Subject: Robot arm for loading gear-milling machines

We supply loading equipment to builders of gear-milling machines, who fit it into their own cells. Their operators still lift crown wheels in and out by hand. We want to offer a floor-standing six-axis robot arm, complete with gripper, and expect to sell 500 a year. It should be a middle-priced product.

The wheels weigh up to 6 kg and have a 200 mm bore through a 10 mm thick web. They are oily, their teeth must not be touched, and each is turned over in the air to blow it clean. For other tools, the flange must carry 20 kg, tool included, with the centre of gravity up to 80 mm in front of the flange and 80 mm off its axis.

The arm has to reach 1,717 mm from its first axis to the centre of the wrist, in any direction round its base. The tool must tip at least 120° either way from straight. We need 150°/s on the first three axes and 300°/s in the wrist, and a wheel put back to within 0.1 mm.

The base stands on a 450 x 650 mm plinth with four M16 anchors on a 335 mm square. Tools fit ISO 9409-1-40-4-M6. The cell gives 200 V three-phase at 2.8 kVA, and air at 6 bar. The cell builders' hoists allow 350 kg for the arm and gripper.

It works among chips and oil mist. If a drive runs away at full speed and load, the first three axes must be caught mechanically. After a month switched off, the arm must still know its position.

You would build it in your own machine shop. We know that you have no gear grinder, and permanent moulds won't pay at this volume.

## Design

## What the load does to each axis

With the flange 105 mm ahead of the bend axis, the load's centre lies √(185² + 80²) = 202 mm from that axis. That is 39.5 Nm on roll and bend, and 15.7 Nm on the flange's own axis.

At full stretch the load hangs up to 1.77 m from the shoulder axis and gives 347 Nm. I estimate 14 kg for forearm and wrist, 41 kg for the elbow with its motors and 44 kg for the lower arm. They bring the shoulder to about 1,000 Nm. The elbow sees about 270 Nm.

The hardest case is a runaway. I estimate 209 kg·m² about the first axis, rotor included. At 180°/s that is ½ x 209 x 3.14² = 1,030 J to absorb.

## A one-sided arm, iron below and aluminium above

The shoulder stands 150 mm ahead of the first axis, the lower arm is 760 mm long, and the forearm reaches 795 mm with a 140 mm offset. So 150 + 760 + √(795² + 140²) = 1,717 mm.

A balancer would relieve the shoulder motor. But 12 Nm x 145 x 0.8 gives 1,390 Nm continuously against the 1,000 Nm needed, so it would only add parts. A forked lower arm would need a second bearing where the shoulder motor sits. The reducers' main bearings can carry an overhung arm, so it sits on one side.

Base and turret hardly load the drives, so they are iron: grey for the base, and ductile for the turret, whose stop lugs are bent in a crash. From the shoulder outward the castings are A356.

## Three large joints

Axes 1 and 3 use hollow cycloidal reducers, so that the harness can pass through their centres. A 1.3 kW motor drives each through a 20 to 80 tooth spur pair, at 147:1 and 130:1. Axis 2 has a 2.5 kW motor on its centre line, at 145:1. At 180, 175 and 187°/s all three motors stay below 4,500 rpm.

Axis 3 is rated at 490 Nm by its reducer. Axis 1 carries no weight in its direction of motion, and 970 Nm serves to accelerate it. Its bearing sees about 1.2 kNm of tilt at full stretch and may take 2.45 kNm, so the controller limits acceleration by pose.

## Wrist motors kept at the elbow

Three wrist motors weigh 5.3 kg. At the wrist they would load the shoulder with about 80 Nm, twice as much as at the elbow, and get in the way of the bend. I put them over the elbow axis, where the elbow hardly feels them.

Each motor first drives a spur pair. Roll then goes straight into a strain wave reducer. Bend and twist run along the forearm in two concentric shafts, then through bevel gears. Three spur gears carry the twist past the bend axis. Belts would need side covers along the forearm.

The 400 W motors and their reducers give 76, 51 and 25 Nm continuously on roll, bend and twist, above the loads worked out first. Speeds are 400, 400 and 600°/s.

The inner shaft turns at up to 5,100 rpm. At 10 mm diameter and 688 mm between end bearings it would whirl near 2,550 rpm, so a needle bearing supports it at the middle. I estimate the first whirl of the pair at 6,600 rpm.

## Folding the wrist past its own neck

To bend 140° either way, the flange reducer's case has to swing back over the forearm. The neck is waisted to 40 mm high, with a scoop above and below. Their flat floors leave 4 mm over the 25 mm core. The case is chamfered by 4 mm to pass.

That core holds a 22 mm shaft, so there is no room for hoses. Air and sensor lines run outside in a conduit on two posts.

## Catching a runaway without losing the full turn

A fixed 44 mm block on the base, with a 45 mm pad on each side, would take 184 mm of the 50 mm striker's path at 187 mm radius. That costs 56° of turn. Instead a steel dog swings 18° either way, and the turret's striker tips it over before its pad lands. The turret travels ±180° and meets a stop 1° later.

The copolyester pads absorb about 10 J/cm³. A pad on axis 1 is rated at 1,030 J, just the energy of the moving arm. The shoulder's Ø50 buffers, 50 mm thick in all at each end, take 900 J against an estimated 790 J. An elbow pad takes 380 J against 370 J. All are renewed after a crash.

The rear shoulder buffer hits the lower arm with 76 kN, 350 mm above the axis. That is at most 27 kNm on a section modulus of about 190 cm³, or 140 MPa. Sand-cast A356-T6 yields from about 165 MPa, which leaves little for the motor's push; the sum must be redone with the final pads.

## Holding an oily wheel upside down

Three jaws at 400 N each, with a friction of 0.1, hold 120 N. The wheel weighs 59 N, which leaves too little for fast moves. So each finger has a pin with a collar above the web and a lip beneath it. Closed, the pins span 184 mm at their lips and pass the 200 mm bore. They touch only bore and web.

## Cables through the joints

The harness takes a slack turn in the base, rises through axis 1, follows a slanted duct to the shoulder's centre, and runs inside the lower arm and through the elbow. At shoulder and elbow its cables lie loose in an open braid, so that each twists by itself.

A 4 Ah battery feeds six encoders at 0.1 mA each, which lasts about 6,700 hours.

## Gears without a grinder, castings without dies

Sand castings suit 500 a year; they need 1° of draft and 3 mm of machining stock. Fillets where lugs and ribs meet aren't in the model yet, and must be added before patterns are made. Brackets and flat covers are laser-cut sheet.

The spur gears are hobbed from steel tempered to 32 HRC, then nitrided to 55 HRC. Quenching after cutting would distort teeth that we can't grind. Their bores and journals are ground last, true to the teeth. Motors, reducers, bevel gears, gripper and rotary feed-through are bought.

## Assembly and service

The turret takes reducer 1, motor 1 and the base, then reducer 2, the lower arm and motor 2. Elbow and forearm are built on a bench. The long shafts go in from the nose, and the bevel meshes there are shimmed while it is still open. The elbow is then bolted on through the lower arm's upper window. Wrist, tool, harness and covers follow.

Each gear room has a grease inlet and a plugged outlet, and each axis has 6 mm zero holes. Two M16 threads in the turret take lifting eyes.

## Check against the brief

- **Load:** the drives hold 20 kg on every axis at full reach, with acceleration limited by pose. The tilting moments on the bend and flange reducers' bearings are still to be checked with the supplier.
- **Reach and turn:** met, at 1,717 mm and ±180°. The controller bars the corners of the combined travel where arm or tool would meet the base, the turret or the lower arm.
- **Tipping:** met, at 140° either way. With the wrist right back, the flange reducer's case and the tool pass the neck, hose clamp and hose bracket by an estimated 1.5 to 3 mm, to be measured on the first arm.
- **Speeds:** met if the supply bears the peaks; the slowest are 175°/s on the first three axes and 400°/s in the wrist.
- **Return within 0.1 mm:** not shown. One arcminute of play on axis 1 alone moves the wrist by 0.5 mm at full reach, so the play of all axes must be added up, the wheel always approached from the same side, and the result tested.
- **Wheel:** size and untouched teeth are met; half a turn of the roll axis, which has ±200°, turns it over; the hold in fast moves is to be tested.
- **Plinth, anchors and flange:** met. The base covers 400 x 544 mm without plugs.
- **Supply:** 200 V and 6 bar are met. The motors add up to 6.3 kW, so 2.8 kVA holds only as an average, to be tested over a work cycle. The buyer must tell us whether the cell bears short peaks above that; if not, the controller must cap the draw, and heavy lifts at full reach fall short of 150°/s, which takes 1,000 Nm x 2.62 rad/s / 0.8 = 3.3 kW at the shoulder.
- **Mass:** I aimed at 273 kg, but my estimate by links is 299 kg. Both are under 350 kg; the first arm must be weighed.
- **Runaway:** not met yet, and to be tested. By my estimate the pads just cover the energy of the moving arm, with nothing to spare on axis 1 and 10 J on the elbow, but not a motor that keeps pushing. The inertias must first be worked out from the model. Before release the pads must grow on all three axes by the work that motor and weight do while they squeeze; thicker pads cost travel, which axis 1 can't spare, and wider ones load dog, lugs and lower arm harder. The forearm's neck isn't proven for a crash either: before release its stress at the stop has to be worked out, and its walls thickened if they fall short, which would cost some tipping. The reducers' main bearings and the anchors must also be checked for the stops' push, 100 kN on axis 1. The model still has the pads and neck walls at their present size, without these changes.
- **A month switched off:** met, at about nine months.
- **Chips and oil:** the gear rooms are sealed, but the outer hose is exposed; to be tested.
- **Price:** not costed; that needs quotes for castings and bought parts before release.

design.py (build123d, millimetres) builds the pieces and their assembly, and ends with product, the parts list, where each made piece names the folder of its shop programs. Its other words: bodies: what moves as one, the first standing still; joins: how the copies of a body hold; joints: a tree, each at 0 in the pose drawn; stops: copies that meet at the end of a range; couples: gears, screws, belts and cables; followers: pushed along until they touch; order: each copy with the way it comes from, and how far; show: about six seconds of the product at work; stands: false if it is held, hung or bolted down; mounted: what a wall, door or bench holds; pushed: stays until it is moved on; yearly: how many are made in a year; spec: the ratings, loads, sizes and flows of such a product; drives: what moves each axis; tools: tool points with their payload; harnesses: wires and cables with their ends, holds and runs, cut to length. Part 1 of 4:

FILE: design.py
"""Six-axis machine tending arm, 20 kg, 1717 mm, with a three-jaw gripper.

Each link is drawn in its own frame: origin on its axis, X forward, Y to the robot's left, Z up.
"""

import math
from functools import cache
from typing import NamedTuple

from build123d import *


# Axes
SHOULDER_X, SHOULDER_Z, ARM, OFFSET, FOREARM, WRIST = 150, 505, 760, 140, 795, 105
POSE = {"turn": 0, "shoulder": -16, "elbow": 10, "roll": 0, "bend": 116, "twist": 8}
TRAVEL = {"turn": (-180, 180), "shoulder": (-110, 155), "elbow": (-86, 160), "roll": (-200, 200), "bend": (-140, 140), "twist": (-360, 360)}
OVERRUN = 1  # from each end of the travel of axes 1 to 3 to a padded stop
STOPS = {axis: (TRAVEL[axis][0] - OVERRUN, TRAVEL[axis][1] + OVERRUN) for axis in ("shoulder", "elbow")}

# The castings have no fillets where their lugs and ribs meet
STOCK, DRAFT = 3, 1  # machining stock; degrees
# With no gear grinder, the spur gears are cut from bar that is already quenched and tempered to 32 HRC, and the teeth are finish-hobbed
# They are then nitrided 0.3 deep to 55 HRC at 520 C, which needs no quench and keeps their form; the seats are ground last, true to the teeth in a pitch-line chuck
BACKLASH = 0.06  # off each spur gear: the centres of a pair may close by 0.16, and run-out, pilots and bores take 0.11 at most
GRIP, PILOT_PLAY = 0.02, 0.08  # of a pressed bearing ring; of a large reducer's pilot
PITCH = {3: 0.5, 4: 0.7, 5: 0.8, 6: 1, 8: 1.25, 10: 1.5, 12: 1.75, 16: 2}
TAP_DRILL = {3: 2.5, 4: 3.3, 5: 4.2, 6: 5, 8: 6.8, 10: 8.5, 12: 10.2, 16: 14}
CLEARANCE = {3: 3.4, 4: 4.5, 5: 5.5, 6: 6.6, 8: 9, 10: 11, 12: 13.5}
CAP_HEAD = {3: (5.5, 2.5, 6), 4: (7, 3, 7.5), 5: (8.5, 4, 10), 6: (10, 5, 11), 8: (13, 6, 14), 10: (16, 8, 17), 12: (18, 10, 20)}  # ISO 4762 head, key, counterbore
WASHERS = {10: (10.5, 20, 2), 12: (13, 24, 2.5)}  # ISO 7089, 300 HV
KEYS = {8: (2, 1.2), 10: (3, 1.8), 14: (5, 3), 18: (3, 1.8), 19: (6, 3.5)}  # shaft: DIN 6885 key, depth of its seat; the hollow 18 takes the key of a 10


# ---------------------------------------------------------------- planes, patterns and features

def level(z, x=0, y=0, out=1):
    return Plane((x, y, z), (1, 0, 0), (0, 0, out))


def side(y, x=0, z=0, out=1):
    """A face square to Y. Its second coordinate is -Z where it looks left, and Z where it looks right."""
    return Plane((x, y, z), (1, 0, 0), (0, out, 0))


def across(x, y=0, z=0, out=1):
    return Plane((x, y, z), (0, 1, 0), (out, 0, 0))


def polar(radius, angle):
    return radius * math.cos(math.radians(angle)), radius * math.sin(math.radians(angle))


def circle_of(pcd, count, first=0):
    return [polar(pcd / 2, first + 360 * k / count) for k in range(count)]


def corners_of(width, height, x=0, y=0):
    return [(x + a * width / 2, y + b * height / 2) for a, b in ((1, 1), (-1, 1), (-1, -1), (1, -1))]


def swung(x, y, angle):
    return tuple(Vector(x, y).rotate(Axis.Z, angle))[:2]


def flipped(points):
    return [(u, -v) for u, v in points]


def moved(feature, place):
    return feature._replace(plane=Plane(place * feature.plane.location))


class Holes(NamedTuple):
    plane: Plane
    points: list
    d: float
    depth: float
    kind: str = "drill"  # or tap, ream
    through: bool = True
    sink: tuple = ()  # counterbore: diameter, depth

    @property
    def core(self):
        return TAP_DRILL[self.d] if self.kind == "tap" else self.d - 0.2 * (self.kind == "ream")

    @property
    def drilled(self):
        return self.depth + (1 if self.through else 2 * PITCH[self.d] if self.kind == "tap" else 1.5 * (self.kind == "ream"))

    @property
    def places(self):
        return [self.plane.location * Pos(*p) for p in self.points]

    @property
    def threads(self):
        return [{"male": False, "d": self.d, "pitch": PITCH[self.d], "from": p.position, "to": (p * Pos(0, 0, -self.depth)).position} for p in self.places]


class Bolts(NamedTuple):
    """A screwed joint. The plane is its joint face, and looks toward the heads; they, or their washers, bear at grip."""
    plane: Plane
    points: list
    d: int
    length: float
    grip: float
    washer: tuple = (0, 0, 0)

    @property
    def head(self):
        return self.grip + self.washer[2]

    def tapped(self, through=0):
        return Holes(self.plane, self.points, self.d, through or math.ceil(self.length - self.head + 1.6 * PITCH[self.d]), "tap", bool(through))

    def clear(self, top=0):
        top, wide = top or self.grip, max(CAP_HEAD[self.d][2], self.washer[1] + 1)
        return Holes(self.plane.offset(top), self.points, CLEARANCE[self.d], top, sink=(wide, top - self.grip) if top > self.grip else ())

    @property
    def places(self):
        return self.clear(self.head).places


class Seat(NamedTuple):
    """A stepped bore: (diameter, depth from the mouth), and the fit, if there is one."""
    plane: Plane
    steps: list
    lead: float = 0.5
    points: tuple = ((0, 0),)


class Pad(NamedTuple):
    """A milled face: all that stands within the outline, up to height above the plane, comes off."""
    plane: Plane
    outline: Face
    height: float = 6


class Round(NamedTuple):
    """A turned shape along Z from start. Outside and bore are steps of (diameter, end)."""
    start: float
    outer: list
    inner: list = ()
    edge: float = 0.5

    def contour(self, steps, sense):
        points, z, last = [], self.start, len(steps) - 1
        for k, (d, end) in enumerate(steps):
            for at, way, other in ((z, 1, k - 1), (end, -1, k + 1)):
                drop = sense * (d - steps[other][0]) / 2 if 0 <= other <= last else 9
                broken = [(d / 2 - sense * self.edge, at), (d / 2, at + way * self.edge)][::way]
                points += broken if d and self.edge and drop > self.edge else [(d / 2, at)]
            z = end
        return points

    @property
    def outside(self):
        return self.contour(self.outer, 1)

    @property
    def inside(self):
        return self.contour(self.inner or [(0, self.outer[-1][1])], -1)


class Teeth(NamedTuple):
    module: float
    count: int
    start: float = 0
    end: float = 0

    @property
    def tip(self):
        return self.module * (self.count + 2)


class Key(NamedTuple):
    """A parallel key on the +X side of a shaft along Z."""
    shaft: int
    middle: float
    length: float

    @property
    def width(self):
        return KEYS[self.shaft][0]

    @property
    def floor(self):
        return Plane((self.shaft / 2 - KEYS[self.shaft][1], 0, self.middle), (0, 0, 1), (1, 0, 0))

    @property
    def seat(self):
        return Pad(self.floor, stadium(self.length, self.width), KEYS[self.shaft][1])

    @property
    def roof(self):
        return self.floor.origin.X + self.width + 0.2


class Circlip(NamedTuple):
    """A circlip in a bore, as it lies in its groove: its tapered band and its two lugs reach inward."""
    d: float
    thickness: float
    band: float
    lug: float

    @property
    def groove(self):
        return self.d, round(self.thickness + 0.1, 1)


class Sheet(NamedTuple):
    """A flat with flanges that fold up square: (start and end of the fold, with the flat on its right, outline beyond the bend)."""
    thickness: float
    flat: Face
    flanges: list = ()
    radius: float = 1  # inside the bends, in thicknesses


def belt(*circles):
    """The outline that runs anticlockwise round circles (x, y, r); a negative r is a hollow."""
    runs = []
    for (x0, y0, r0), (x1, y1, r1) in zip(circles, circles[1:] + circles[:1]):
        normal = Vector(polar(1, math.degrees(math.atan2(y1 - y0, x1 - x0) - math.acos((r0 - r1) / math.hypot(x1 - x0, y1 - y0)))))
        runs.append((Vector(x0, y0) + normal * r0, Vector(x1, y1) + normal * r1))
    return Face(Wire([e for (a, b), (c, _) in zip(runs, runs[1:] + runs[:1]) for e in (Edge.make_line(a, b), Edge.make_tangent_arc(b, b - a, c))]))


def rounded(*corners):
    """An anticlockwise polygon of corners (x, y, radius)."""
    circles = []
    for k, (x, y, r) in enumerate(corners):
        back, on = (Vector(c[0] - x, c[1] - y).normalized() for c in (corners[k - 1], corners[(k + 1) % len(corners)]))
        centre = Vector(x, y) + (back + on) * (r / abs(on.cross(back).Z))
        circles.append((centre.X, centre.Y, math.copysign(r, on.cross(back).Z)))
    return belt(*circles)


def panel(x0, x1, y0, y1, r=0):
    corners = [(x0, y0), (x1, y0), (x1, y1), (x0, y1)]
    return rounded(*[(*c, r) for c in corners]) if r else Face(Wire.make_polygon(corners))


def disc(d, x=0, y=0):
    return Face(Wire.make_circle(d / 2, level(0, x, y)))


def stadium(length, width, x=0):
    return belt((x - (length - width) / 2, 0, width / 2), (x + (length - width) / 2, 0, width / 2))


def hexagon(flats):
    return Face(Wire.make_polygon(circle_of(flats / math.cos(math.pi / 6), 6)))


def pierced(face, *windows, holes=()):
    """The face less its windows and its holes (diameter, points)."""
    return Face(face.outer_wire(), [w.outer_wire() for w in (*windows, *(disc(d, *p) for d, points in holes for p in points))])


def prism(outline, plane, height):
    return Solid.extrude(plane * outline, plane.z_dir * height)


def rod(d, plane, length):
    return Solid.make_cylinder(d / 2, abs(length), plane.offset(min(length, 0)))


def spun(profile, plane=Plane.XY):
    """Revolves (radius, height) points, or a face drawn so, about the plane's normal."""
    face = profile if isinstance(profile, Face) else Face(Wire.make_polygon(profile))
    return plane * Solid.revolve(Plane.XZ * face, 360, Axis.Z)


def boss(outline, plane, height, edge=0, draft=DRAFT):
    """A drafted prism with a rounded top edge."""
    solid = Solid.extrude_taper(outline, (0, 0, height), draft)
    return plane * (solid.fillet(edge, solid.faces().sort_by(Axis.Z)[-1].edges()) if edge else solid)


def leftward(outline, y, to, edge=0, draft=DRAFT):
    """An outline in X and Z, drafted from y to either side."""
    solid = boss(outline, side(y, out=-1), abs(to - y), edge, draft)
    return solid.mirror(side(y)) if to > y else solid


def parted(outline, low, high, edges=(0, 0), at=0):
    """An outline in X and Z, drafted both ways from the parting at Y = at."""
    return leftward(outline, at, low, edges[0]).fuse(leftward(outline, at, high, edges[1]))


def parted_level(outline, height):
    """An outline in X and Y, drafted up and down from Z = 0."""
    upper = boss(outline, Plane.XY, height)
    return upper.fuse(upper.mirror(Plane.XY))


def common(solid, *others):
    for other in others:
        solid = (solid & other).solids()[0]
    return solid


def cut(*solids):
    add(list(solids), mode=Mode.SUBTRACT)


def turn(shape):
    revolve(Plane.XZ * Face(Wire.make_polygon(shape.outside + shape.inside[::-1])), Axis.Z)


def mill(*pads):
    for pad in pads:
        extrude(pad.plane * pad.outline, pad.height, pad.plane.z_dir, mode=Mode.SUBTRACT)


def bore(*seats):
    for seat in seats:
        r, top = seat.steps[0][0] / 2, seat.lead
        profile = [(0, 0), *[(r + top, 0)] * bool(top)]
        for d, depth, *_ in seat.steps:
            profile, top = profile + [(d / 2, -top), (d / 2, -depth)], depth
        cut(*[seat.plane.location * Pos(*p) * spun(profile + [(0, -top)]) for p in seat.points])


def drill(*patterns):
    for holes in patterns:
        r, core, (wide, sunk) = holes.d / 2, holes.core / 2, holes.sink or (holes.d, 0)
        profile = [(0, 0.5), (wide / 2, 0.5), *[(wide / 2, -sunk), (r, -sunk)] * bool(sunk)]
        if holes.through:
            profile += [(r, -holes.drilled), (0, -holes.drilled)]
        else:
            profile += [(r, -holes.depth), *[(core, -holes.depth), (core, -holes.drilled)] * (core < r), (0, -holes.drilled - core * math.tan(math.radians(20)))]
        cut(*[place * spun(profile) for place in holes.places])


def tooth_flank(module, count, backlash=BACKLASH):
    """Half a tooth gap about +X: root fillet, then a 20 degree involute to beyond the tip."""
    pitch, angle = module * count / 2, math.radians(20)
    involute = lambda a: math.tan(a) - a
    half = lambda r: math.degrees((math.pi / 2 + backlash / module) / count - involute(angle) + involute(math.acos(min(pitch * math.cos(angle) / r, 1))))
    return [polar(r := pitch + h * module, share * half(r)) for h, share in ((-1.25, 0.35), (-1.1, 0.82), (-0.8, 1), (-0.4, 1), (0, 1), (0.55, 1), (1.1, 1))]


def hob(teeth):
    flank = tooth_flank(teeth.module, teeth.count)
    other = flipped(flank)
    beyond = (teeth.tip / 2 + teeth.module, 0)
    gap = Face(Wire([*(Edge.make_spline([Vector(p) for p in f]) for f in (flank, other)), *(Edge.make_line(a, b) for a, b in ((flank[0], other[0]), (flank[-1], beyond), (beyond, other[-1])))]))
    cut(*[Rot(0, 0, 360 * k / teeth.count) * prism(gap, level(teeth.start), teeth.end - teeth.start) for k in range(teeth.count)])


def broach(key, shape):
    extrude(level(shape.start) * panel(0, key.roof, -key.width / 2, key.width / 2), shape.outer[-1][1] - shape.start, mode=Mode.SUBTRACT)


def fold(sheet):
    t, outer = sheet.thickness, sheet.thickness * (1 + sheet.radius)
    extrude(sheet.flat, t, (0, 0, 1))
    for start, end, outline in sheet.flanges:
        start, along = Vector(start), Vector(end) - Vector(start)
        out = Vector(0, 0, 1).cross(along).normalized()
        revolve(Plane(start, along, -out) * panel(0, along.length, 0, t), Axis(start + (0, 0, outer), along), 90)
        extrude(Plane(start + out * outer + (0, 0, outer), along, -out) * outline, t, -out)


# ---------------------------------------------------------------- the hollow joint of axes 1 and 3
# Z runs from the reducer's output face toward the motor, which stands on +X.

class Hollow(NamedTuple):
    """A hollow cycloidal reducer."""
    flange: float
    pilot: float
    output: float
    case_bolts: Bolts
    output_bolts: Bolts
    grease_ways: list  # beside the three cranks, through the cycloid stage; the first lies over the outlet


# Grease is pumped in on a reducer's motor side, and drives the old fill out by a plugged outlet on its output side
GREASE_WAY_D, OUTLET_D, OUTLET_BORE = 12, 10, TAP_DRILL[10]
CASE_FACE, GEAR_ROOF, MOTOR_FACE, TUBE_D, TUBE_BORE = 30, 102, 122, 48, 42
REDUCER_1 = Hollow(254, 199, 176, Bolts(level(CASE_FACE, out=-1), circle_of(233, 12, 15), 10, 30, 11), Bolts(level(0, out=-1), circle_of(140, 9), 12, 45, 24), circle_of(140, 3, 300))
REDUCER_3 = Hollow(222, 176, 140, Bolts(level(CASE_FACE, out=-1), circle_of(202, 12, 15), 8, 30, 13), Bolts(level(0, out=-1), circle_of(104, 9, 10), 10, 30, 15, WASHERS[10]), circle_of(104, 3, 30))
CENTRE_TEETH, PINION_TEETH = Teeth(2, 80, 82, 98), Teeth(2, 20, 22, 42)
GEAR_CENTRES = CENTRE_TEETH.module * (CENTRE_TEETH.count + PINION_TEETH.count) / 2
CENTRE_BEARING, CENTRE_BEARING_Z, TUBE_SEAL, TUBE_SEAL_Z = (60, 78, 10), 101, (TUBE_D, 62, 8), 113
CENTRE_BOLTS = Bolts(level(CENTRE_TEETH.start), circle_of(84, 6), 5, 16, 9)
CENTRE_GEAR = Round(79, [(59.98, CENTRE_TEETH.start), (CENTRE_TEETH.tip, CENTRE_TEETH.end), (65, CENTRE_BEARING_Z), (60.01, 111)], [(52, 111)])
CABLE_TUBE = Round(0, [(TUBE_D + 0.05, 12), (TUBE_D, 124)], [(TUBE_BORE, 124)], 1)
OFFSET_MOTOR = level(MOTOR_FACE, GEAR_CENTRES, out=-1).location


class Motor(NamedTuple):
    """A servomotor with brake and encoder. Its flange face is Z = 0, and its shaft points up."""
    square: float
    length: float
    pilot: tuple
    shaft: tuple  # diameter, shoulder, end
    key: Key
    bolts: Bolts
    end_bolt: Bolts
    washer: float


MAIN_MOTOR = Motor(130, 240, (110, 6), (19, 10, 41.5), Key(19, 26, 25), Bolts(level(0, out=-1), circle_of(145, 4, 45), 8, 25, 12), Bolts(level(41.5), [(0, 0)], 6, 16, 2.5), 25)
SHOULDER_MOTOR = MAIN_MOTOR._replace(length=255)
WRIST_MOTOR = Motor(60, 130, (50, 3), (14, 6, 30), Key(14, 18, 20), Bolts(level(0, out=-1), circle_of(70, 4, 45), 4, 16, 7), Bolts(level(30), [(0, 0)], 5, 12, 2.5), 19)
MAIN_PINION = Round(10, [(32, PINION_TEETH.start), (PINION_TEETH.tip, PINION_TEETH.end)], [(19, PINION_TEETH.end)])


def hollow_seats(reducer, place):
    """Reducer pilot; centre bearing, whose outer ring slides in and floats, and seal; motor pilot and pinion pocket."""
    return [moved(s, place) for s in (Seat(level(CASE_FACE, out=-1), [(reducer.pilot, 14, "H7")], 1),
                                      Seat(level(GEAR_ROOF, out=-1), [(CENTRE_BEARING[1], 9.8, "H7"), (72, 10.5), (TUBE_SEAL[1], 28, "H7")], 1),
                                      Seat(level(MOTOR_FACE, GEAR_CENTRES), [(MAIN_MOTOR.pilot[0], 7, "H7"), (50, 53)], 1))]


def hollow_room(reducer, place):
    r = reducer.pilot / 2 - 2.5
    return place * spun([(0, 20), (r, 20), (r, 60), (85, 70), (85, GEAR_ROOF - 2), (83, GEAR_ROOF), (0, GEAR_ROOF)])


def outlet(mouth, length):
    """The plug's thread, and the drilling behind it."""
    return [Holes(mouth, [(0, 0)], OUTLET_D, OUTLET_D + 3, "tap", False), Holes(mouth, [(0, 0)], OUTLET_BORE, length, through=False)]


def hollow_outlet(reducer, place, below, radius):
    """A well in the reducer's seat, and a cross drilling to it from the casting's outside."""
    face, way = reducer.output_bolts.plane, Vector(reducer.grease_ways[0])
    out = face.from_local_coords(way).normalized()
    cross = outlet(Plane(out * radius + face.z_dir * below, face.z_dir, out), radius - way.length)
    return moved(Seat(Plane.XY, [(GREASE_WAY_D, below + 3)], 0, flipped(reducer.grease_ways[:1])), place), [moved(h, place) for h in cross]


# Tie bracket: a cable tie goes through its window
TIE_HOLES = [(-8, -9), (8, -9)]
TIE_BRACKET = Sheet(3, pierced(panel(-14, 14, -16, 0), holes=[(CLEARANCE[4], TIE_HOLES)]),
                    [((-14, 0), (14, 0), pierced(Face(Wire.make_polygon([(0, 0), (28, 0), (28, 45), (25, 48), (3, 48), (0, 45)])), panel(6, 22, 29, 41, 2)))])


def tie_bolts(place):
    return Bolts(Plane(place), TIE_HOLES, 4, 8, TIE_BRACKET.thickness)


class Bar(NamedTuple):
    length: float
    width: float
    height: float


# Each stop takes the energy of the arm moving at full speed with 20 kg at full reach, rotor included, but not yet the work of motor and weight that keep pushing. The copolyester absorbs 10 J/cm3 at 40 % squeeze and 44 MPa:
# 1030 J and 100 kN on a pad of axis 1, 790 J and 76 kN on a shoulder buffer, 370 J and 50 kN on an elbow pad. They are renewed after a crash
DOG_PAD, ELBOW_PAD, BUFFER_D, BUFFER_STUD = Bar(90, 28, 45), Bar(50, 25, 36), 50, (10, 16)
BUFFER_HEIGHTS = {"Stop buffer": 20, "Anvil buffer": 30, "Rear buffer": 50}
BULGE = 7  # room beside a squeezed buffer


def pad_bolts(place):
    return Bolts(Plane(place), [(-16, 0), (16, 0)], 4, 10, 3)


def buffer_hole(plane):
    return Holes(plane, [(0, 0)], BUFFER_STUD[0], BUFFER_STUD[1] + 3, "tap", False)


def zero_hole(plane, through=0):
    """Each axis is zeroed by two of these: a pin joins them on axes 1, 2, 3 and 5, and a gauge bridges them on 4 and 6"""
    return Holes(plane, [(0, 0)], 6, through or 8, "ream", bool(through))


# ---------------------------------------------------------------- base
# Foot
FOOT, FOOT_HEIGHT, DATUM, BASE_D, BASE_TOP, DECK_Z, DECK_UNDER = 375, 20, 200, 338, 218, 162, 138
BOX_WIDTH, BOX_HEIGHT, BOX_FACE = 292, 136, -311
AXIS_1 = Pos(0, 0, DECK_Z) * Rot(0, 0, 225)
PANEL = across(BOX_FACE, 0, BOX_HEIGHT / 2, -1)
PANEL_BOLTS = Bolts(PANEL, [(u, v) for u in (-136, 0, 136) for v in (-58, 58)], 5, 12, 5)
BASE_TIE = level(DECK_UNDER, -92, 48, -1).location * Rot(0, 0, -55)
EARTH_BOLT = Bolts(level(DECK_UNDER, -85, -50, -1), [(0, 0)], 5, 10, 0.8)
BASE_SOLE = Pad(level(0, out=-1), panel(-320, 206, -206, 206))
BASE_REAR = Pad(PANEL, panel(-150, 150, -70, 70))
BASE_CEILING = Pad(level(DECK_UNDER, out=-1), disc(244))
BASE_DATUMS = [Pad(Plane((*polar(DATUM, a), 0), (0, 0, 1), (*polar(1, a), 0)), panel(-1, FOOT_HEIGHT + 1, -60, 60)) for a in (0, 90, 270)]
ANCHOR_HOLES = Holes(level(FOOT_HEIGHT), corners_of(335, 335), 18, FOOT_HEIGHT)  # M16 anchor bolts
BASE_DOWELS = Holes(level(0, out=-1), [(-130, 170), (130, 170)], 12, FOOT_HEIGHT, "ream")
# A tray in the sole carries the harness's slack turn
TRAY_SEAT = Seat(BASE_SOLE.plane, [(306, 7)], 0)
TRAY_BOLTS = Bolts(level(TRAY_SEAT.steps[0][1], out=-1), circle_of(292, 6, 30), 4, 8, 2)
BASE_TRAY = Sheet(TRAY_BOLTS.grip, pierced(disc(TRAY_SEAT.steps[0][0] - 2), holes=[(CLEARANCE[4], TRAY_BOLTS.points), (10, circle_of(266, 6))]))
# The well round reducer 1 drains outward through the drum; what runs down the harness drips through the tray, and leaves by a groove in the sole
BASE_DRAINS = [Holes(Plane((*polar(BASE_D / 2 - 3, a), DECK_Z + 8.5), (0, 0, 1), (*polar(1, a), 0)), [(0, 0)], 10, 27) for a in (50, 100, 260, 310)]
BASE_WEEP = Pad(Plane((80, -150, 4), (0, 1, 0), (0, 0, -1)), stadium(110, 12), 4)
ZERO_1 = polar(156, 300)
BASE_ZERO = zero_hole(level(BASE_TOP, *ZERO_1))
# A striker under the turret's rear rim tips the dog over, which then stops on a flank of its pocket: so axis 1 has more than a whole turn between its stops
DOG_T, DOG_WIDTH, DOG_LENGTH, DOG_SWING, DOG_PAD_Z, DOG_PLAY = 25, 44, 166, 18, 79, 0.5
DOG_PIVOT, DOG_FLOOR, DOG_BLOCK_TOP = across(171, 0, 52).location, 165, 152
DOG_PIN = Round(-30, [(30.03, 0), (32, DOG_T + 2 * DOG_PLAY), (42, DOG_T + 2 * DOG_PLAY + 3)])  # it is driven out from inside the base
DOG_SEAT = Seat(Plane(DOG_PIVOT), [(30, 34, "H7")])
DOG_FACE = Pad(DOG_SEAT.plane, disc(60), 30)
DOG_FLANK = DOG_WIDTH / 2 + DOG_PAD.height
DOG_FLANKS = [Pad(Plane(DOG_PIVOT * Rot(0, 0, -s * DOG_SWING) * Pos(s * (DOG_FLANK - 10), DOG_PAD_Z + 3, DOG_FLOOR + 1 - DOG_PIVOT.position.X) * Rot(0, 0, 90)), stadium(DOG_PAD.length + 34, 20), 35) for s in (1, -1)]
DOG_HALF = ((27, -27, 26), (27, 12, 20), (DOG_WIDTH / 2, 28, 20), (DOG_WIDTH / 2, DOG_LENGTH - 38, 10), (15, DOG_LENGTH - 22, 12), (25, DOG_LENGTH, 4))  # heel, back, neck and head
STOP_DOG = Sheet(DOG_T, pierced(rounded(*[(s * x, z, r) for s in (1, -1) for x, z, r in DOG_HALF[::s]]), disc(DOG_PIN.outer[1][0] + DOG_PLAY)))
DOG_PADS = [across(s * DOG_WIDTH / 2, DOG_PAD_Z, DOG_T / 2, s).location for s in (1, -1)]
BASE_WELL, BASE_OUTLET = hollow_outlet(REDUCER_1, AXIS_1, 11, BASE_D / 2 - 3)
BASE_SEAT = Seat(level(DECK_Z + 3), [(REDUCER_1.output, 3, "H7"), (TUBE_BORE + 2, 30)])
BASE_MOUTH = Seat(BASE_CEILING.plane, [(TUBE_BORE + 2, 5)], 2)


@cache
def base_body():
    half, pad = FOOT / 2, DATUM + 2.5
    edge = [(half, -75, 60), (pad, -28, 20), (pad, 28, 20), (half, 75, 60), (half, half, 18)]
    foot = rounded((-half, -half, 18), *[(*swung(x, y, a), r) for a in (-90, 0, 90) for x, y, r in edge])
    floor = level(-STOCK)
    drum = boss(disc(BASE_D), floor, BASE_TOP + STOCK, 5).cut(boss(disc(300), level(BASE_TOP + 1, out=-1), BASE_TOP - DECK_Z - 2, 8, 3))
    box = boss(panel(BOX_FACE - 4.5, -60, -BOX_WIDTH / 2 - 1, BOX_WIDTH / 2 + 1, 8), floor, BOX_HEIGHT + STOCK, 4)
    pocket = Face(Wire.make_polygon([swung(s * (DOG_FLANK - 2.5), z, -s * DOG_SWING) for s in (1, -1) for z in (0, DOG_LENGTH)[::s]]))
    wall = lambda x: boss(panel(100, x, -150, 150), floor, 250)
    eye = common(prism(belt((0, 0, 25), (0, -30, 26)), DOG_SEAT.plane.offset(-20), 60), wall(DOG_PIVOT.position.X + 4))
    pocket = prism(pocket, DOG_SEAT.plane.offset(-20), 60).cut(wall(DOG_FLOOR), eye)
    block = boss(rounded(*[(x, s * y, 10) for s in (1, -1) for x, y in ((DATUM - 1, 120), (165, 142), (100, 122))[::s]]), floor, DOG_BLOCK_TOP + STOCK, 4)
    return drum.fuse(boss(foot, floor, FOOT_HEIGHT + STOCK, 3), box, block.cut(pocket))


@cache
def base_room():
    top = DECK_UNDER - 2
    bell = spun([(0, -5), (140, -5), (140, 14), (148, 18), (154, 24), (152, top - 8), (144, top + 4), (124, top + 4), (118, top), (0, top)])
    bell = bell.cut(prism(panel(-42, 42, -60, 36, 16), DOG_SEAT.plane.offset(DOG_PIN.start - 1), 30))
    return bell.fuse(prism(panel(-128, 128, -50, 50, 8), PANEL.offset(-20), 30), prism(panel(-135, 135, -57, 58, 8), PANEL.offset(-250), 233))


def make_base():
    with BuildPart() as base:
        add(base_body())
        cut(base_room())
        mill(BASE_SOLE, BASE_REAR, BASE_CEILING, *BASE_DATUMS, BASE_WEEP, DOG_FACE, *DOG_FLANKS)
        bore(BASE_SEAT, BASE_MOUTH, TRAY_SEAT, DOG_SEAT, BASE_WELL)
        drill(ANCHOR_HOLES, BASE_DOWELS, *BASE_DRAINS, BASE_ZERO, *BASE_OUTLET, moved(REDUCER_1.output_bolts, AXIS_1).clear(),
              TRAY_BOLTS.tapped(11), PANEL_BOLTS.tapped(), tie_bolts(BASE_TIE).tapped(), EARTH_BOLT.tapped())
    return base.part


def make_base_tray():
    with BuildPart() as tray:
        fold(BASE_TRAY)
    return tray.part


DOG_HOLES = [pad_bolts(p).tapped() for p in DOG_PADS]


def make_stop_dog():
    with BuildPart() as dog:
        fold(STOP_DOG)
        drill(*DOG_HOLES)
    return dog.part


def make_dog_pin():
    with BuildPart() as pin:
        turn(DOG_PIN)
    return pin.part


# ---------------------------------------------------------------- turret
TURRET_SOLE, TURRET_TOP, RIM_R, DRUM_R = DECK_Z + CASE_FACE, DECK_Z + MOTOR_FACE, 190, 150
DRUM_FACE, MOTOR_2_FACE, HOOD_FACE, HOOD_ROOF, DUCT_FACE = 72, -20, -74, 645, 212
DUCT_LENGTH, DUCT_SLOPE = 280, 45
DUCT_END = (SHOULDER_X - polar(DUCT_LENGTH, DUCT_SLOPE)[0], SHOULDER_Z - polar(DUCT_LENGTH, DUCT_SLOPE)[1])
AXIS_2 = side(0, SHOULDER_X, SHOULDER_Z).location
MOTOR_1, MOTOR_2 = AXIS_1 * OFFSET_MOTOR, AXIS_2 * Pos(0, 0, MOTOR_2_FACE)
REDUCER_2_PILOT, REDUCER_2_OUTPUT, HUB_SEAT_Y = 240, 200, 106
CASE_2_BOLTS = Bolts(level(DRUM_FACE), circle_of(262, 16, 11.25), 10, 35, 15)
DUCT_FOOT_BOLTS = Bolts(side(DUCT_FACE, DUCT_END[0], 245), [(-26, 0), (26, 0)], 8, 20, 8)
TURRET_TIES = [level(TURRET_TOP, -34, 76).location * Rot(0, 0, -75), level(TURRET_TOP, -108, 46).location * Rot(0, 0, 60), side(MOTOR_2_FACE, 145, 422, -1).location * Rot(0, 0, 180)]
TURRET_UNDER = Pad(level(TURRET_SOLE, out=-1), panel(-136, 136, -136, 136))
TURRET_DECK = Pad(level(TURRET_TOP), rounded((-190, -190, 12), (23.5, -190, 12), (23.5, -43, 11), (-4, -43, 3), (-17, -30, 3), (-17, 112, 12), (-190, 112, 12)))
TURRET_DRUM = Pad(side(DRUM_FACE, SHOULDER_X, SHOULDER_Z), disc(2 * DRUM_R + 12))
TURRET_LUG = Pad(DUCT_FOOT_BOLTS.plane, panel(-48, 48, -24, 24))
TURRET_MOTOR_PAD = Pad(side(MOTOR_2_FACE, SHOULDER_X, SHOULDER_Z, -1), panel(-72, 72, -92, 92, 12))
TURRET_SEATS = hollow_seats(REDUCER_1, AXIS_1)
REDUCER_2_SEAT = Seat(TURRET_DRUM.plane, [(REDUCER_2_PILOT, 14, "H7")], 1)
MOTOR_2_SEAT = Seat(TURRET_MOTOR_PAD.plane, [(MAIN_MOTOR.pilot[0], 7, "H7"), (56, 27)], 1)
# Seats for two DIN 580 M16 eye bolts, plugged in service. With the lower arm 25 degrees forward and the forearm pointing down, the robot's weight hangs between them
LIFTING_HOLES = Holes(level(HOOD_ROOF - 3), [(93, 12), (250, 12)], 16, 30, "tap", False)
LIFTING_SEATS = [Pad(LIFTING_HOLES.plane, disc(38, *p), 12) for p in LIFTING_HOLES.points]
RIM_HOLES = Holes(level(226, out=-1), flipped([polar(179, a) for a in (75, 162, 285, 320)]), CLEARANCE[6], 24)  # they hold the casting on the mill
STRIKER_HALF, STRIKER_FOOT, STRIKER_ROOT = 25, 193, 8
UPRIGHT_REAR, CLIP_Y = 38, 24
CLIP_BOLT = Bolts(Plane((UPRIGHT_REAR + CLIP_Y * math.tan(math.radians(DRAFT)), CLIP_Y, 322), (0, 0, -1), (*polar(1, 180 - DRAFT), 0)), [(0, 0)], 4, 8, 2)
GREASE_1 = Holes(TURRET_DECK.plane, [(12, -50)], 6, MOTOR_FACE - GEAR_ROOF, "tap")
GREASE_2 = Holes(TURRET_MOTOR_PAD.plane, [(0, 80)], 6, 26, "tap")
ZERO_2 = (-92, 130)  # from the shoulder axis
TURRET_ZEROS = [zero_hole(level(223, *ZERO_1, -1), 47), zero_hole(side(DRUM_FACE - 1.5, SHOULDER_X + ZERO_2[0], SHOULDER_Z + ZERO_2[1]))]
# The shoulder's buffers, in the lower arm's frame: the front one is on the arm, and meets a second on the turret's anvil; the rear one is on the turret, and meets the arm's back
BUFFER_Y = 131
FRONT_BUFFER, ARM_BACK = across(82, BUFFER_Y, 222), across(-64.7, BUFFER_Y, 350)
REAR_BUFFER, ANVIL = (Plane(Pos(SHOULDER_X, 0, SHOULDER_Z) * Rot(0, angle, 0) * plane.location)
                      for angle, plane in zip(STOPS["shoulder"], (ARM_BACK.offset(-BUFFER_HEIGHTS["Rear buffer"]), FRONT_BUFFER.offset(BUFFER_HEIGHTS["Stop buffer"] + BUFFER_HEIGHTS["Anvil buffer"]).reverse())))
STOP_FACES = [Pad(Plane(p.from_local_coords((-BUFFER_D / 2 - BULGE, 0, room / 2)), p.y_dir, (0, 1, 0)), panel(-46, 46, -room / 2, room / 2, 10.5), BUFFER_D + BULGE + 3) for p, room in ((REAR_BUFFER, 24), (ANVIL, 46))]


@cache
def turret_body():
    deck = spun([(0, 180), (134, 180), (134, 216), (140, 222), (185, 228), (RIM_R, 233), (RIM_R, 241), (186, 246), (172, 249), (168, 253), (165, 264), (160, 268),
                 (140, 271), (136, 275), (60, TURRET_TOP - 1), (0, TURRET_TOP + 6)])
    deck = common(deck, parted(panel(-200, 200, TURRET_SOLE - 4.5, TURRET_TOP - 0.5), -200, 200))
    plinth = rounded((-171, -71, 14), (-71, -171, 14), (20, -76, 6), (22, 0, 20), (-20, 104, 8), (-60, 104, 14), (-176, 16, 30))
    plinth = common(prism(plinth, level(236), 60), parted(panel(-200, 200, 200, TURRET_TOP + 5), -200, 200))
    upright = belt((SHOULDER_X, SHOULDER_Z, DRUM_R), (UPRIGHT_REAR - 40, 382, -40), (UPRIGHT_REAR + 8, 244, 8), (158, 244, 8), (206, 320, -40))
    ring = leftward(disc(2 * DRUM_R - 5, SHOULDER_X, SHOULDER_Z), 60, DRUM_FACE + STOCK)
    hood = rounded((40, 238, 6), (164, 238, 6), (176, 290, 60), (283, 490, 60), (283, HOOD_ROOF, 8), (40, HOOD_ROOF, 30))
    well = rounded((54, 300, 14), (164, 300, 14), (268, 494, 46), (268, 630, 14), (54, 630, 18))
    lug = leftward(panel(DUCT_END[0] - 47, DUCT_END[0] + 47, 224, 266, 10), 0, DUCT_FACE + STOCK)
    pocket = spun([(0, 6), (98, 6), (103, 11), (104, 20), (112, 21), (116, 25), (117.5, 76), (0, 76)], Plane(AXIS_2))
    stops = [leftward(rounded(*[(x, z, 4) for x, z in corners]), 0, BUFFER_Y + BUFFER_D / 2 + 2)
             for corners in (((70, 221), (137, 221), (112, 277), (70, 277)), ((-163, 226), (-105, 226), (-105, 291), (-163, 269)))]
    flank = ((STRIKER_HALF, STRIKER_FOOT, 3), (STRIKER_HALF, 229, STRIKER_ROOT), (STRIKER_HALF + 16, 229, 3), (STRIKER_HALF + 16, 250, 6))
    striker = common(prism(rounded(*[(s * y, z, r) for s in (1, -1) for y, z, r in flank[::s]]), across(-210), 50), parted(panel(-203, -170, STRIKER_FOOT, 250, 3), -60, 60))
    zero_boss = leftward(disc(28, SHOULDER_X + ZERO_2[0], SHOULDER_Z + ZERO_2[1]), 0, DRUM_FACE - 1.5)
    body = deck.fuse(plinth, parted(upright, -14, DRUM_FACE - 2, (8, 0)), ring, parted(hood, HOOD_FACE, 45, (4, 4)), lug, *stops, striker, zero_boss)
    return body.cut(pocket, leftward(rounded((58, 294, 10), (146, 294, 10), (146, 342, 10), (58, 366, 10)), DRUM_FACE, 2, 6, 2), leftward(well, HOOD_FACE - 1, MOTOR_2_FACE - 2.5, 6, 2), leftward(panel(30, 70, 322, 372, 12), HOOD_FACE - 1, -26, 5, 2))


@cache
def turret_room():
    """Bays under the upright and the deck even out the walls, and give the grease room to swell"""
    bays = [boss(panel(58, 150, -58, 54, 16), level(236), 44, 8), *[Rot(0, 0, a) * boss(panel(50, 144, -52, 52, 24), level(234), 24, 8) for a in (82, 118, 153, 189, 225, 258, 290)]]
    return hollow_room(REDUCER_1, AXIS_1).fuse(*bays)


def make_turret():
    with BuildPart() as turret:
        add(turret_body())
        cut(turret_room())
        mill(TURRET_UNDER, TURRET_DECK, TURRET_DRUM, TURRET_LUG, TURRET_MOTOR_PAD, *STOP_FACES, *LIFTING_SEATS)
        bore(*TURRET_SEATS, REDUCER_2_SEAT, MOTOR_2_SEAT)
        drill(moved(REDUCER_1.case_bolts, AXIS_1).tapped(), moved(CASE_2_BOLTS, AXIS_2).tapped(), moved(MAIN_MOTOR.bolts, MOTOR_1).tapped(), moved(MAIN_MOTOR.bolts, MOTOR_2).tapped(),
              DUCT_FOOT_BOLTS.tapped(), *[tie_bolts(p).tapped() for p in TURRET_TIES], CLIP_BOLT.tapped(), GREASE_1, GREASE_2, LIFTING_HOLES, RIM_HOLES, *TURRET_ZEROS,
              buffer_hole(REAR_BUFFER), buffer_hole(ANVIL))
    return turret.part


# The slanted duct takes the harness from the turret to the shoulder's centre. Its X runs down the slope, its Z outward.
DUCT = side(DUCT_FACE, SHOULDER_X, SHOULDER_Z).location * Rot(0, 0, 180 - DUCT_SLOPE)
DUCT_PLATE_T, DUCT_HEIGHT, DUCT_HOLES = DUCT_FOOT_BOLTS.grip, 50, [(0, 0), (DUCT_LENGTH + 7.5, 0)]
GROMMET_D, CABLE_EYE_D, CABLE_EYE = 60, 27, level(DUCT_PLATE_T, 175)
CABLE_EYE_BOLTS = Bolts(CABLE_EYE, [(0, -22), (0, 22)], 4, 8, 2)
DUCT_BOLTS = Bolts(level(DUCT_PLATE_T), [(x, s * y) for x, y in ((-22, 36), (DUCT_LENGTH - 12, 37)) for s in (1, -1)], 5, 30, 23)
DUCT_RIM = Pad(level(DUCT_PLATE_T, out=-1), panel(-56, DUCT_LENGTH + 50, -56, 56))


def duct_outline(inset=0):
    return belt((0, 0, 52 - inset), (DUCT_LENGTH, 0, 46 - inset))


def duct_shell(inset, edge):
    """The roof is flat over the shoulder, and falls away beyond an upright crease."""
    start = DUCT_PLATE_T - 2 - inset
    shell = boss(duct_outline(inset), level(start), DUCT_HEIGHT - inset - start, draft=2)
    crease = Pos(52, 0, DUCT_HEIGHT - inset) * Rot(0, 0, DUCT_SLOPE) * Rot(0, 3.5, 0)
    shell = shell.cut(crease * prism(panel(-100, 400, -400, 400), Plane.XY, 60))
    return shell.fillet(edge, [e for e in shell.edges() if e.bounding_box().min.Z > 20 and not (e.geom_type == GeomType.LINE and abs(e.center().Y) < 20)])


@cache
def duct_cover_room():
    return duct_shell(4.5, 3).cut(*[rod(17, level(-10, *p), 70) for p in DUCT_BOLTS.points])


def make_duct_cover():
    with BuildPart() as cover:
        add(duct_shell(0, 6))
        cut(duct_cover_room())
        mill(DUCT_RIM)
        drill(DUCT_BOLTS.clear(DUCT_HEIGHT - DUCT_PLATE_T))
    return cover.part


def duct_plate_sheet():
    foot = Plane(DUCT.inverse() * DUCT_FOOT_BOLTS.plane.location)
    outline = duct_outline().fuse(foot * panel(-40, 40, -60, 14, 8)).faces()[0]
    return Sheet(DUCT_PLATE_T, pierced(outline, holes=[(GROMMET_D, DUCT_HOLES), (CLEARANCE[8], [tuple(foot.from_local_coords(p))[:2] for p in DUCT_FOOT_BOLTS.points])]))


def make_duct_plate():
    with BuildPart() as plate:
        fold(duct_plate_sheet())
        drill(DUCT_BOLTS.tapped(DUCT_PLATE_T), CABLE_EYE_BOLTS.tapped(DUCT_PLATE_T))
    return plate.part


# ---------------------------------------------------------------- lower arm
HUB_R, HEAD_R, BEAM_HALF = 140, 86, 66
HUB_IN, HEAD_IN, ARM_PARTING, HUB_OUT, COVER_Y, ARM_OUT = 102, 119, 128, 162, 201, 205
ELBOW_Y = HEAD_IN + 3
AXIS_3 = Plane((0, ELBOW_Y, 0), (-1, 0, 0), (0, -1, 0)).location
OUTPUT_3 = Pos(0, 0, ARM) * AXIS_3
HUB_BOLTS = Bolts(side(HUB_SEAT_Y), flipped([polar(84, a) for a in (-10, 15, 40, 140, 165, 190, 234, 258, 282, 306)]), 12, 40, 21, WASHERS[12])
HUB_HOLES, HEAD_HOLES = HUB_BOLTS.clear(25), moved(REDUCER_3.output_bolts, OUTPUT_3).clear(17)
LOWER_COVER, UPPER_COVER = (110, 238), 652
LOWER_COVER_BOLTS = Bolts(side(COVER_Y), flipped(corners_of(110, 108, 0, sum(LOWER_COVER) / 2)), 5, 12, ARM_OUT - COVER_Y)
UPPER_COVER_BOLTS = Bolts(side(COVER_Y, 0, ARM), flipped([*(polar(75, a) for a in (-15, 38, 90, 142, 195)), (-75, -96), (75, -96)]), 5, 12, ARM_OUT - COVER_Y)
ARM_REBATES = [Pad(side(COVER_Y), panel(-100, 100, -LOWER_COVER[1], -LOWER_COVER[0], 12)), Pad(side(COVER_Y), panel(-100, 100, -ARM - 100, -UPPER_COVER, 12))]
ARM_SEATS = [Seat(side(HUB_IN, out=-1), [(REDUCER_2_OUTPUT, HUB_SEAT_Y - HUB_IN, "H7")]), Seat(side(HEAD_IN, 0, ARM, -1), [(REDUCER_3.output, 3, "H7"), (TUBE_BORE + 2, 22)])]
ARM_TIE = side(118, -13, 192).location * Rot(0, 0, -90)
ARM_TIE_PAD = Pad(Plane(ARM_TIE), panel(-19, 19, -21, 9, 9), 3)
BUFFER_SEAT = Pad(FRONT_BUFFER, panel(-40, 40, -BUFFER_D / 2 - BULGE, 40, 11), 12)
GROMMET_SEAT = Seat(side(ARM_OUT), [(GROMMET_D + 8, 5), (GROMMET_D, 5 + DUCT_PLATE_T + 2)], 0)
ARM_MOUTH = Seat(side(HEAD_IN + 20, 0, ARM), [(TUBE_BORE + 2, 5)], 2)
# A lug under the arm's head meets one pad on the elbow housing's post as the forearm folds down, and the other as it swings over.
# Each pad's face lies on a radius, at its angle above the forearm's line
ELBOW_PAD_R, ELBOW_PAD_Y, ELBOW_PAD_ANGLES = 140, HEAD_IN - 2 - ELBOW_PAD.width / 2, (-22, 58)
ELBOW_PADS = [Rot(0, -angle, 0) * level(-s * ELBOW_PAD.height, ELBOW_PAD_R, ELBOW_PAD_Y, s).location for angle, s in zip(ELBOW_PAD_ANGLES, (-1, 1))]
ELBOW_LUG_Y, ELBOW_LUG_ANGLES = ELBOW_PAD_Y - ELBOW_PAD.width / 2, [pad + stop for pad, stop in zip(ELBOW_PAD_ANGLES, STOPS["elbow"])]
ELBOW_LUG = [polar(ELBOW_PAD_R + s * (ELBOW_PAD.length / 2 + 1), angle) for angle, ends in zip(ELBOW_LUG_ANGLES, ((1, -1), (-1, 1))) for s in ends]
ELBOW_LUG.insert(2, polar(116, sum(a % 360 for a in ELBOW_LUG_ANGLES) / 2))
RIB_WIDTH, RIB_ANGLES, RIB_TOP = 22, (30, 150), Plane((110, 163, 0), (0, 0, 1), (*polar(1, 70), 0))
HUB_OUTLET = outlet(Plane(Rot(0, RIB_ANGLES[0], 0) * RIB_TOP.location), 64)
HEAD_WELL, HEAD_OUTLET = hollow_outlet(REDUCER_3, OUTPUT_3, 9, HEAD_R)
ZERO_3, ZERO_3_ANGLE = side(62, -148, -18), 45  # on the elbow housing, with the forearm raised this far
ARM_ZEROS = [zero_hole(side(HUB_IN, *ZERO_2, -1), HUB_OUT - HUB_IN), moved(zero_hole(ZERO_3.offset(ELBOW_LUG_Y - ZERO_3.origin.Y).reverse(), 42), Pos(0, 0, ARM) * Rot(0, -ZERO_3_ANGLE, 0))]


def beam_outline(inset=0):
    right = [(50 + 14, 84, -14 - inset), (BEAM_HALF - 22, 122, 22 - inset), (BEAM_HALF - 2 + 600, 470, -600 - inset), (HEAD_R - 80, 670, 80 - inset)]
    return belt((0, 0, 50 - inset), *right, (0, ARM, HEAD_R - inset), *[(-x, z, r) for x, z, r in reversed(right)])


def beam_flank(wall=0):
    """All that lies inboard of the beam, whose inner face sweeps outward from shoulder to elbow."""
    low, high = HUB_IN + 1 + wall * 0.85, HEAD_IN + wall
    return prism(rounded((60, -200, 1), (low, -200, 1), (low, 330, 1000), (high, 500, 1000), (high, 900, 1), (60, 900, 1)), across(-150), 300)


@cache
def lower_arm_body():
    inner = leftward(beam_outline(), ARM_PARTING, 95).cut(beam_flank())
    inner = inner.fillet(8, [e for e in inner.edges() if e.bounding_box().max.Y < HEAD_IN + 1 and not (e.geom_type == GeomType.LINE and abs(e.center().X) < 1)])
    hub = parted(belt((0, 0, HUB_R), (0, 290, 56)), HUB_IN, HUB_OUT, (4, 6), ARM_PARTING)
    hub = hub.cut(leftward(belt((0, 0, HUB_R - 15), (88, 72, 20), (-88, 72, 20)), HUB_OUT + 1, ARM_PARTING + 1, 8, 6))
    rib = leftward(stadium(124, RIB_WIDTH, 72), ARM_PARTING, 190, draft=3).cut(prism(panel(-20, 20, -100, 100), RIB_TOP, 50))
    bead = leftward(panel(-BEAM_HALF - 9, BEAM_HALF + 9, 98, 214, 12), ARM_PARTING, HUB_OUT + 10, 8)  # it blends the beam into the hub
    x, y, z = FRONT_BUFFER.origin
    lugs = [parted(panel(50, x + 2.5, z - 27, z + 27, 5), y - 27, y + 27, (2, 2), ARM_PARTING), parted(rounded(*[(u, ARM + v, 3) for u, v in ELBOW_LUG]), ELBOW_LUG_Y, ARM_PARTING + 5, at=ARM_PARTING)]
    return hub.fuse(inner.fuse(leftward(beam_outline(), ARM_PARTING, ARM_OUT, 11)), *[Rot(0, a, 0) * rib for a in RIB_ANGLES], bead, *lugs)


def arm_windows():
    """Shoulder mouth, lower and upper window; they carry the core"""
    return [disc(GROMMET_D - 2 * STOCK), panel(-44, 44, 126, 222, 14), belt((0, ARM, 66), (-50, 672, 14), (50, 672, 14))]


@cache
def lower_arm_room():
    room = prism(beam_outline(16), side(ARM_OUT - 13, out=-1), 90).cut(beam_flank(20))
    room = room.cut(rod(400, side(HUB_IN, ARM_BACK.origin.X + 22 - 200, ARM_BACK.origin.Z), 100))  # the back wall swells to 22 where the rear buffer meets it
    return room.fuse(*[prism(w, side(ARM_OUT + 2, out=-1), 20) for w in arm_windows()])


def make_lower_arm():
    with BuildPart() as arm:
        add(lower_arm_body())
        cut(lower_arm_room())
        mill(*ARM_REBATES, BUFFER_SEAT, ARM_TIE_PAD)
        bore(*ARM_SEATS, ARM_MOUTH, GROMMET_SEAT, HEAD_WELL)
        drill(HUB_HOLES, HEAD_HOLES, LOWER_COVER_BOLTS.tapped(), UPPER_COVER_BOLTS.tapped(), buffer_hole(FRONT_BUFFER), *ARM_ZEROS, tie_bolts(ARM_TIE).tapped(), *HUB_OUTLET, *HEAD_OUTLET)
    return arm.part


LOWER_ARM_COVER = Sheet(LOWER_COVER_BOLTS.grip, pierced(panel(-62, 62, 1 - LOWER_COVER[1], -1 - LOWER_COVER[0], 5), holes=[(CLEARANCE[5], LOWER_COVER_BOLTS.points)]))
UPPER_ARM_COVER = Sheet(UPPER_COVER_BOLTS.grip, pierced(belt((0, 0, 82), (77, ARM - UPPER_COVER - 6, 5), (-77, ARM - UPPER_COVER - 6, 5)), holes=[(CLEARANCE[5], UPPER_COVER_BOLTS.points)]))


def make_lower_arm_cover():
    with BuildPart() as cover:
        fold(LOWER_ARM_COVER)
    return cover.part


def make_upper_arm_cover():
    with BuildPart() as cover:
        fold(UPPER_ARM_COVER)
    return cover.part


# ---------------------------------------------------------------- elbow
# The wrist drives are drawn along Z of AXIS_4, which counts from the elbow axis as the housing's X does.
AXIS_4 = across(0, 0, OFFSET).location
MOTOR_3 = AXIS_3 * OFFSET_MOTOR
PLATE_REAR, PLATE_FRONT, ROLL_FACE, SLEEVE_REAR, FOREARM_ROOT = 72, 86, 140, 194, 240
WRIST_CENTRES, MOTOR_ANGLES = 48, {"roll": 225, "bend": 135, "twist": 45}
MOTOR_SPOTS = [polar(WRIST_CENTRES, a) for a in MOTOR_ANGLES.values()]
WRIST_MOTORS = [Pos(*p, PLATE_REAR) for p in MOTOR_SPOTS]
PLATE_BOLTS = Bolts(level(PLATE_FRONT, out=-1), flipped([(72, 42), (74, -12), (-72, 42), (-72, -42), (42, 70), (-42, 70), (-42, -72)]), 6, 25, PLATE_FRONT - PLATE_REAR)
PLATE_DOWELS = [(72, 28), (-72, -28)]
CASE_4_BOLTS = Bolts(level(ROLL_FACE), circle_of(130, 12, 15), 5, 30, 20)
REDUCER_4_PILOT = 96
SHELF_Z = 38
SHELF_BOLTS = Bolts(across(ROLL_FACE, 0, SHELF_Z + 20), [(11, 0), (35, 0)], 5, 12, PANEL_BOLTS.grip)
ELBOW_TIE = side(0, 36, 31, -1).location * Rot(0, 0, 55)
ELBOW_SEATS = hollow_seats(REDUCER_3, AXIS_3)
ELBOW_DRUM = Pad(side(ELBOW_Y - CASE_FACE), disc(225), CASE_FACE)

ELBOW_MOTOR_PAD = Pad(side(0, out=-1), rounded((-185, -125, 12), (182, -125, 12), (182, 56, 12), (PLATE_FRONT - 5, 56, 2), (PLATE_FRONT - 5, 125, 12), (-185, 125, 12)), 4)
ELBOW_FRONT = Pad(across(ROLL_FACE, 0, OFFSET), panel(-78, 78, SHELF_Z - OFFSET, 78, 11))
POST_TOP = ELBOW_PAD_Y + ELBOW_PAD.width / 2
POST_FACES = [Pad(Plane(p.from_local_coords((0, 0, 10)) - (0, ELBOW_PAD.width / 2 + 2, 0), p.x_dir, (0, 1, 0)), stadium(ELBOW_PAD.length + 28, 20), ELBOW_PAD.width + 3) for p in map(Plane, ELBOW_PADS)]
ELBOW_RELIEF_Z = 90
ELBOW_REAR = [Pad(side(0, PLATE_FRONT - 10, out=-1), panel(-10, 10, OFFSET - 100, OFFSET + 100), 90),
              Pad(side(0, PLATE_FRONT - 10), belt((0, -ELBOW_RELIEF_Z, 10), (0, -OFFSET - 100, 10)), 100)]
ROLL_SEAT = Seat(ELBOW_FRONT.plane, [(REDUCER_4_PILOT, 6, "H7")])
ELBOW_PLATE_HOLES = Holes(across(101, 0, OFFSET), flipped(PLATE_BOLTS.points), 6, 101 - PLATE_FRONT, "tap")
ELBOW_DOWELS = ELBOW_PLATE_HOLES._replace(points=PLATE_DOWELS, d=5, kind="ream")
GREASE_3 = Holes(ELBOW_MOTOR_PAD.plane, [(20, -62)], 6, MOTOR_FACE - GEAR_ROOF, "tap")
GEAR_ROOM_OUTLET = outlet(side(-68, 113, OFFSET, -1), 34)  # across the wrist gears from their inlet
ELBOW_ZEROS = [zero_hole(ZERO_3), zero_hole(level(OFFSET + 69, 113))]


@cache
def elbow_body():
    drum = parted(disc(224), -STOCK, ELBOW_Y - CASE_FACE + STOCK)
    web = parted(rounded((-169, -68, 12), (50, -68, 40), (130, -10, 50), (ROLL_FACE + 3, 44, 4), (ROLL_FACE + 3, 120, 4), (92, 120, 4), (92, 66, 4), (-169, 68, 12)), -STOCK, ZERO_3.origin.Y, (0, 2.5))
    squared = lambda half, r: rounded((0, -half - 1, 300), (half, 1 - half, r), (half, half - 1, r), (0, half + 1, 300), (-half, half - 1, r), (-half, 1 - half, r))
    slab = lambda outline, x0, x1: common(prism(outline, across(x0 - 1, 0, OFFSET), x1 - x0 + 2), parted(panel(x0, x1, 0, 300), -100, 100))
    lower, upper = ([((p := (pad * Pos(s * (ELBOW_PAD.length / 2 + 3), 0, 4)).position).X, p.Z, 3) for s in (-1, 1)] for pad in ELBOW_PADS)
    post = parted(rounded(*lower, (172, 12, 10), (ROLL_FACE - 2, 36, 8), (ROLL_FACE - 2, 110, 10), *upper[::-1], (86, 62, 3), (104, -7, 3)), -STOCK, POST_TOP)
    return drum.fuse(web, post, slab(squared(68, 34), 90, 132), slab(squared(80, 30), PLATE_FRONT - 3.5, 101.5), slab(disc(142), 124, ROLL_FACE + 3.5))


@cache
def elbow_gear_room():
    rear = across(PLATE_FRONT - 6, 0, OFFSET)
    return rod(72, rear, 70).fuse(*[prism(disc(57, *p), rear, 47) for p in MOTOR_SPOTS])


def make_elbow_housing():
    with BuildPart() as housing:
        add(elbow_body())
        cut(hollow_room(REDUCER_3, AXIS_3), elbow_gear_room())
        mill(ELBOW_DRUM, ELBOW_MOTOR_PAD, ELBOW_FRONT, *ELBOW_REAR, *POST_FACES)
        bore(*ELBOW_SEATS, ROLL_SEAT)
        drill(moved(REDUCER_3.case_bolts, AXIS_3).tapped(), moved(MAIN_MOTOR.bolts, MOTOR_3).tapped(), moved(CASE_4_BOLTS, AXIS_4).tapped(), ELBOW_PLATE_HOLES, ELBOW_DOWELS,
              SHELF_BOLTS.tapped(), tie_bolts(ELBOW_TIE).tapped(), GREASE_3, *GEAR_ROOM_OUTLET, *[pad_bolts(p).tapped() for p in ELBOW_PADS], *ELBOW_ZEROS)
    return housing.part


HOOD_HALF, HOOD_TOP, HOOD_FOOT, HOOD_RIM, HOOD_WALL = 85, 221, 72, 13, 4
RIM_END = 162  # on the left, rim and motor plate end above the path of the arm's lug
HOOD_BOLTS = Bolts(level(PLATE_REAR, out=-1), flipped([(92, 76), (92, 32), (-92, 76), (-92, -50)]), 5, 20, 7.5)
HOOD_FRONT = Pad(across(PLATE_REAR, 0, OFFSET), panel(-100, 100, -72, 98))
HOOD_HOLES = Holes(HOOD_FRONT.plane, flipped(HOOD_BOLTS.points), CLEARANCE[5], HOOD_BOLTS.grip + 1)
HOOD_SPARE = Bolts(side(HOOD_HALF, -38, 160), [(0, 0)], 5, 6, 0)  # it blanks a thread for the user's hose clip
MOTOR_PLATE = rounded((-98, -80, 10), (-2, -80, 3), (-2, -46, 7), (HOOD_HALF, -46, 4), (HOOD_HALF, RIM_END - OFFSET - 6, 7), (98, RIM_END - OFFSET + 2, 4), (98, 94, 8), (-98, 94, 8))
MOTOR_PLATE_PILOTS = Seat(level(PLATE_REAR, out=-1), [(WRIST_MOTOR.pilot[0], 15, "H7")], points=flipped(MOTOR_SPOTS))
TAIL_BEARING = (8, 19, 6)
MOTOR_PLATE_SEAT = Seat(level(PLATE_FRONT), [(TAIL_BEARING[1], TAIL_BEARING[2] + 0.5, "H7"), (15, 7.5)])  # the outer ring floats
MOTOR_PLATE_DOWELS = Holes(level(PLATE_FRONT), PLATE_DOWELS, 5, PLATE_BOLTS.grip, "ream")
GREASE_4 = Holes(level(PLATE_REAR, out=-1), [(22, 18)], 6, PLATE_BOLTS.grip, "tap")
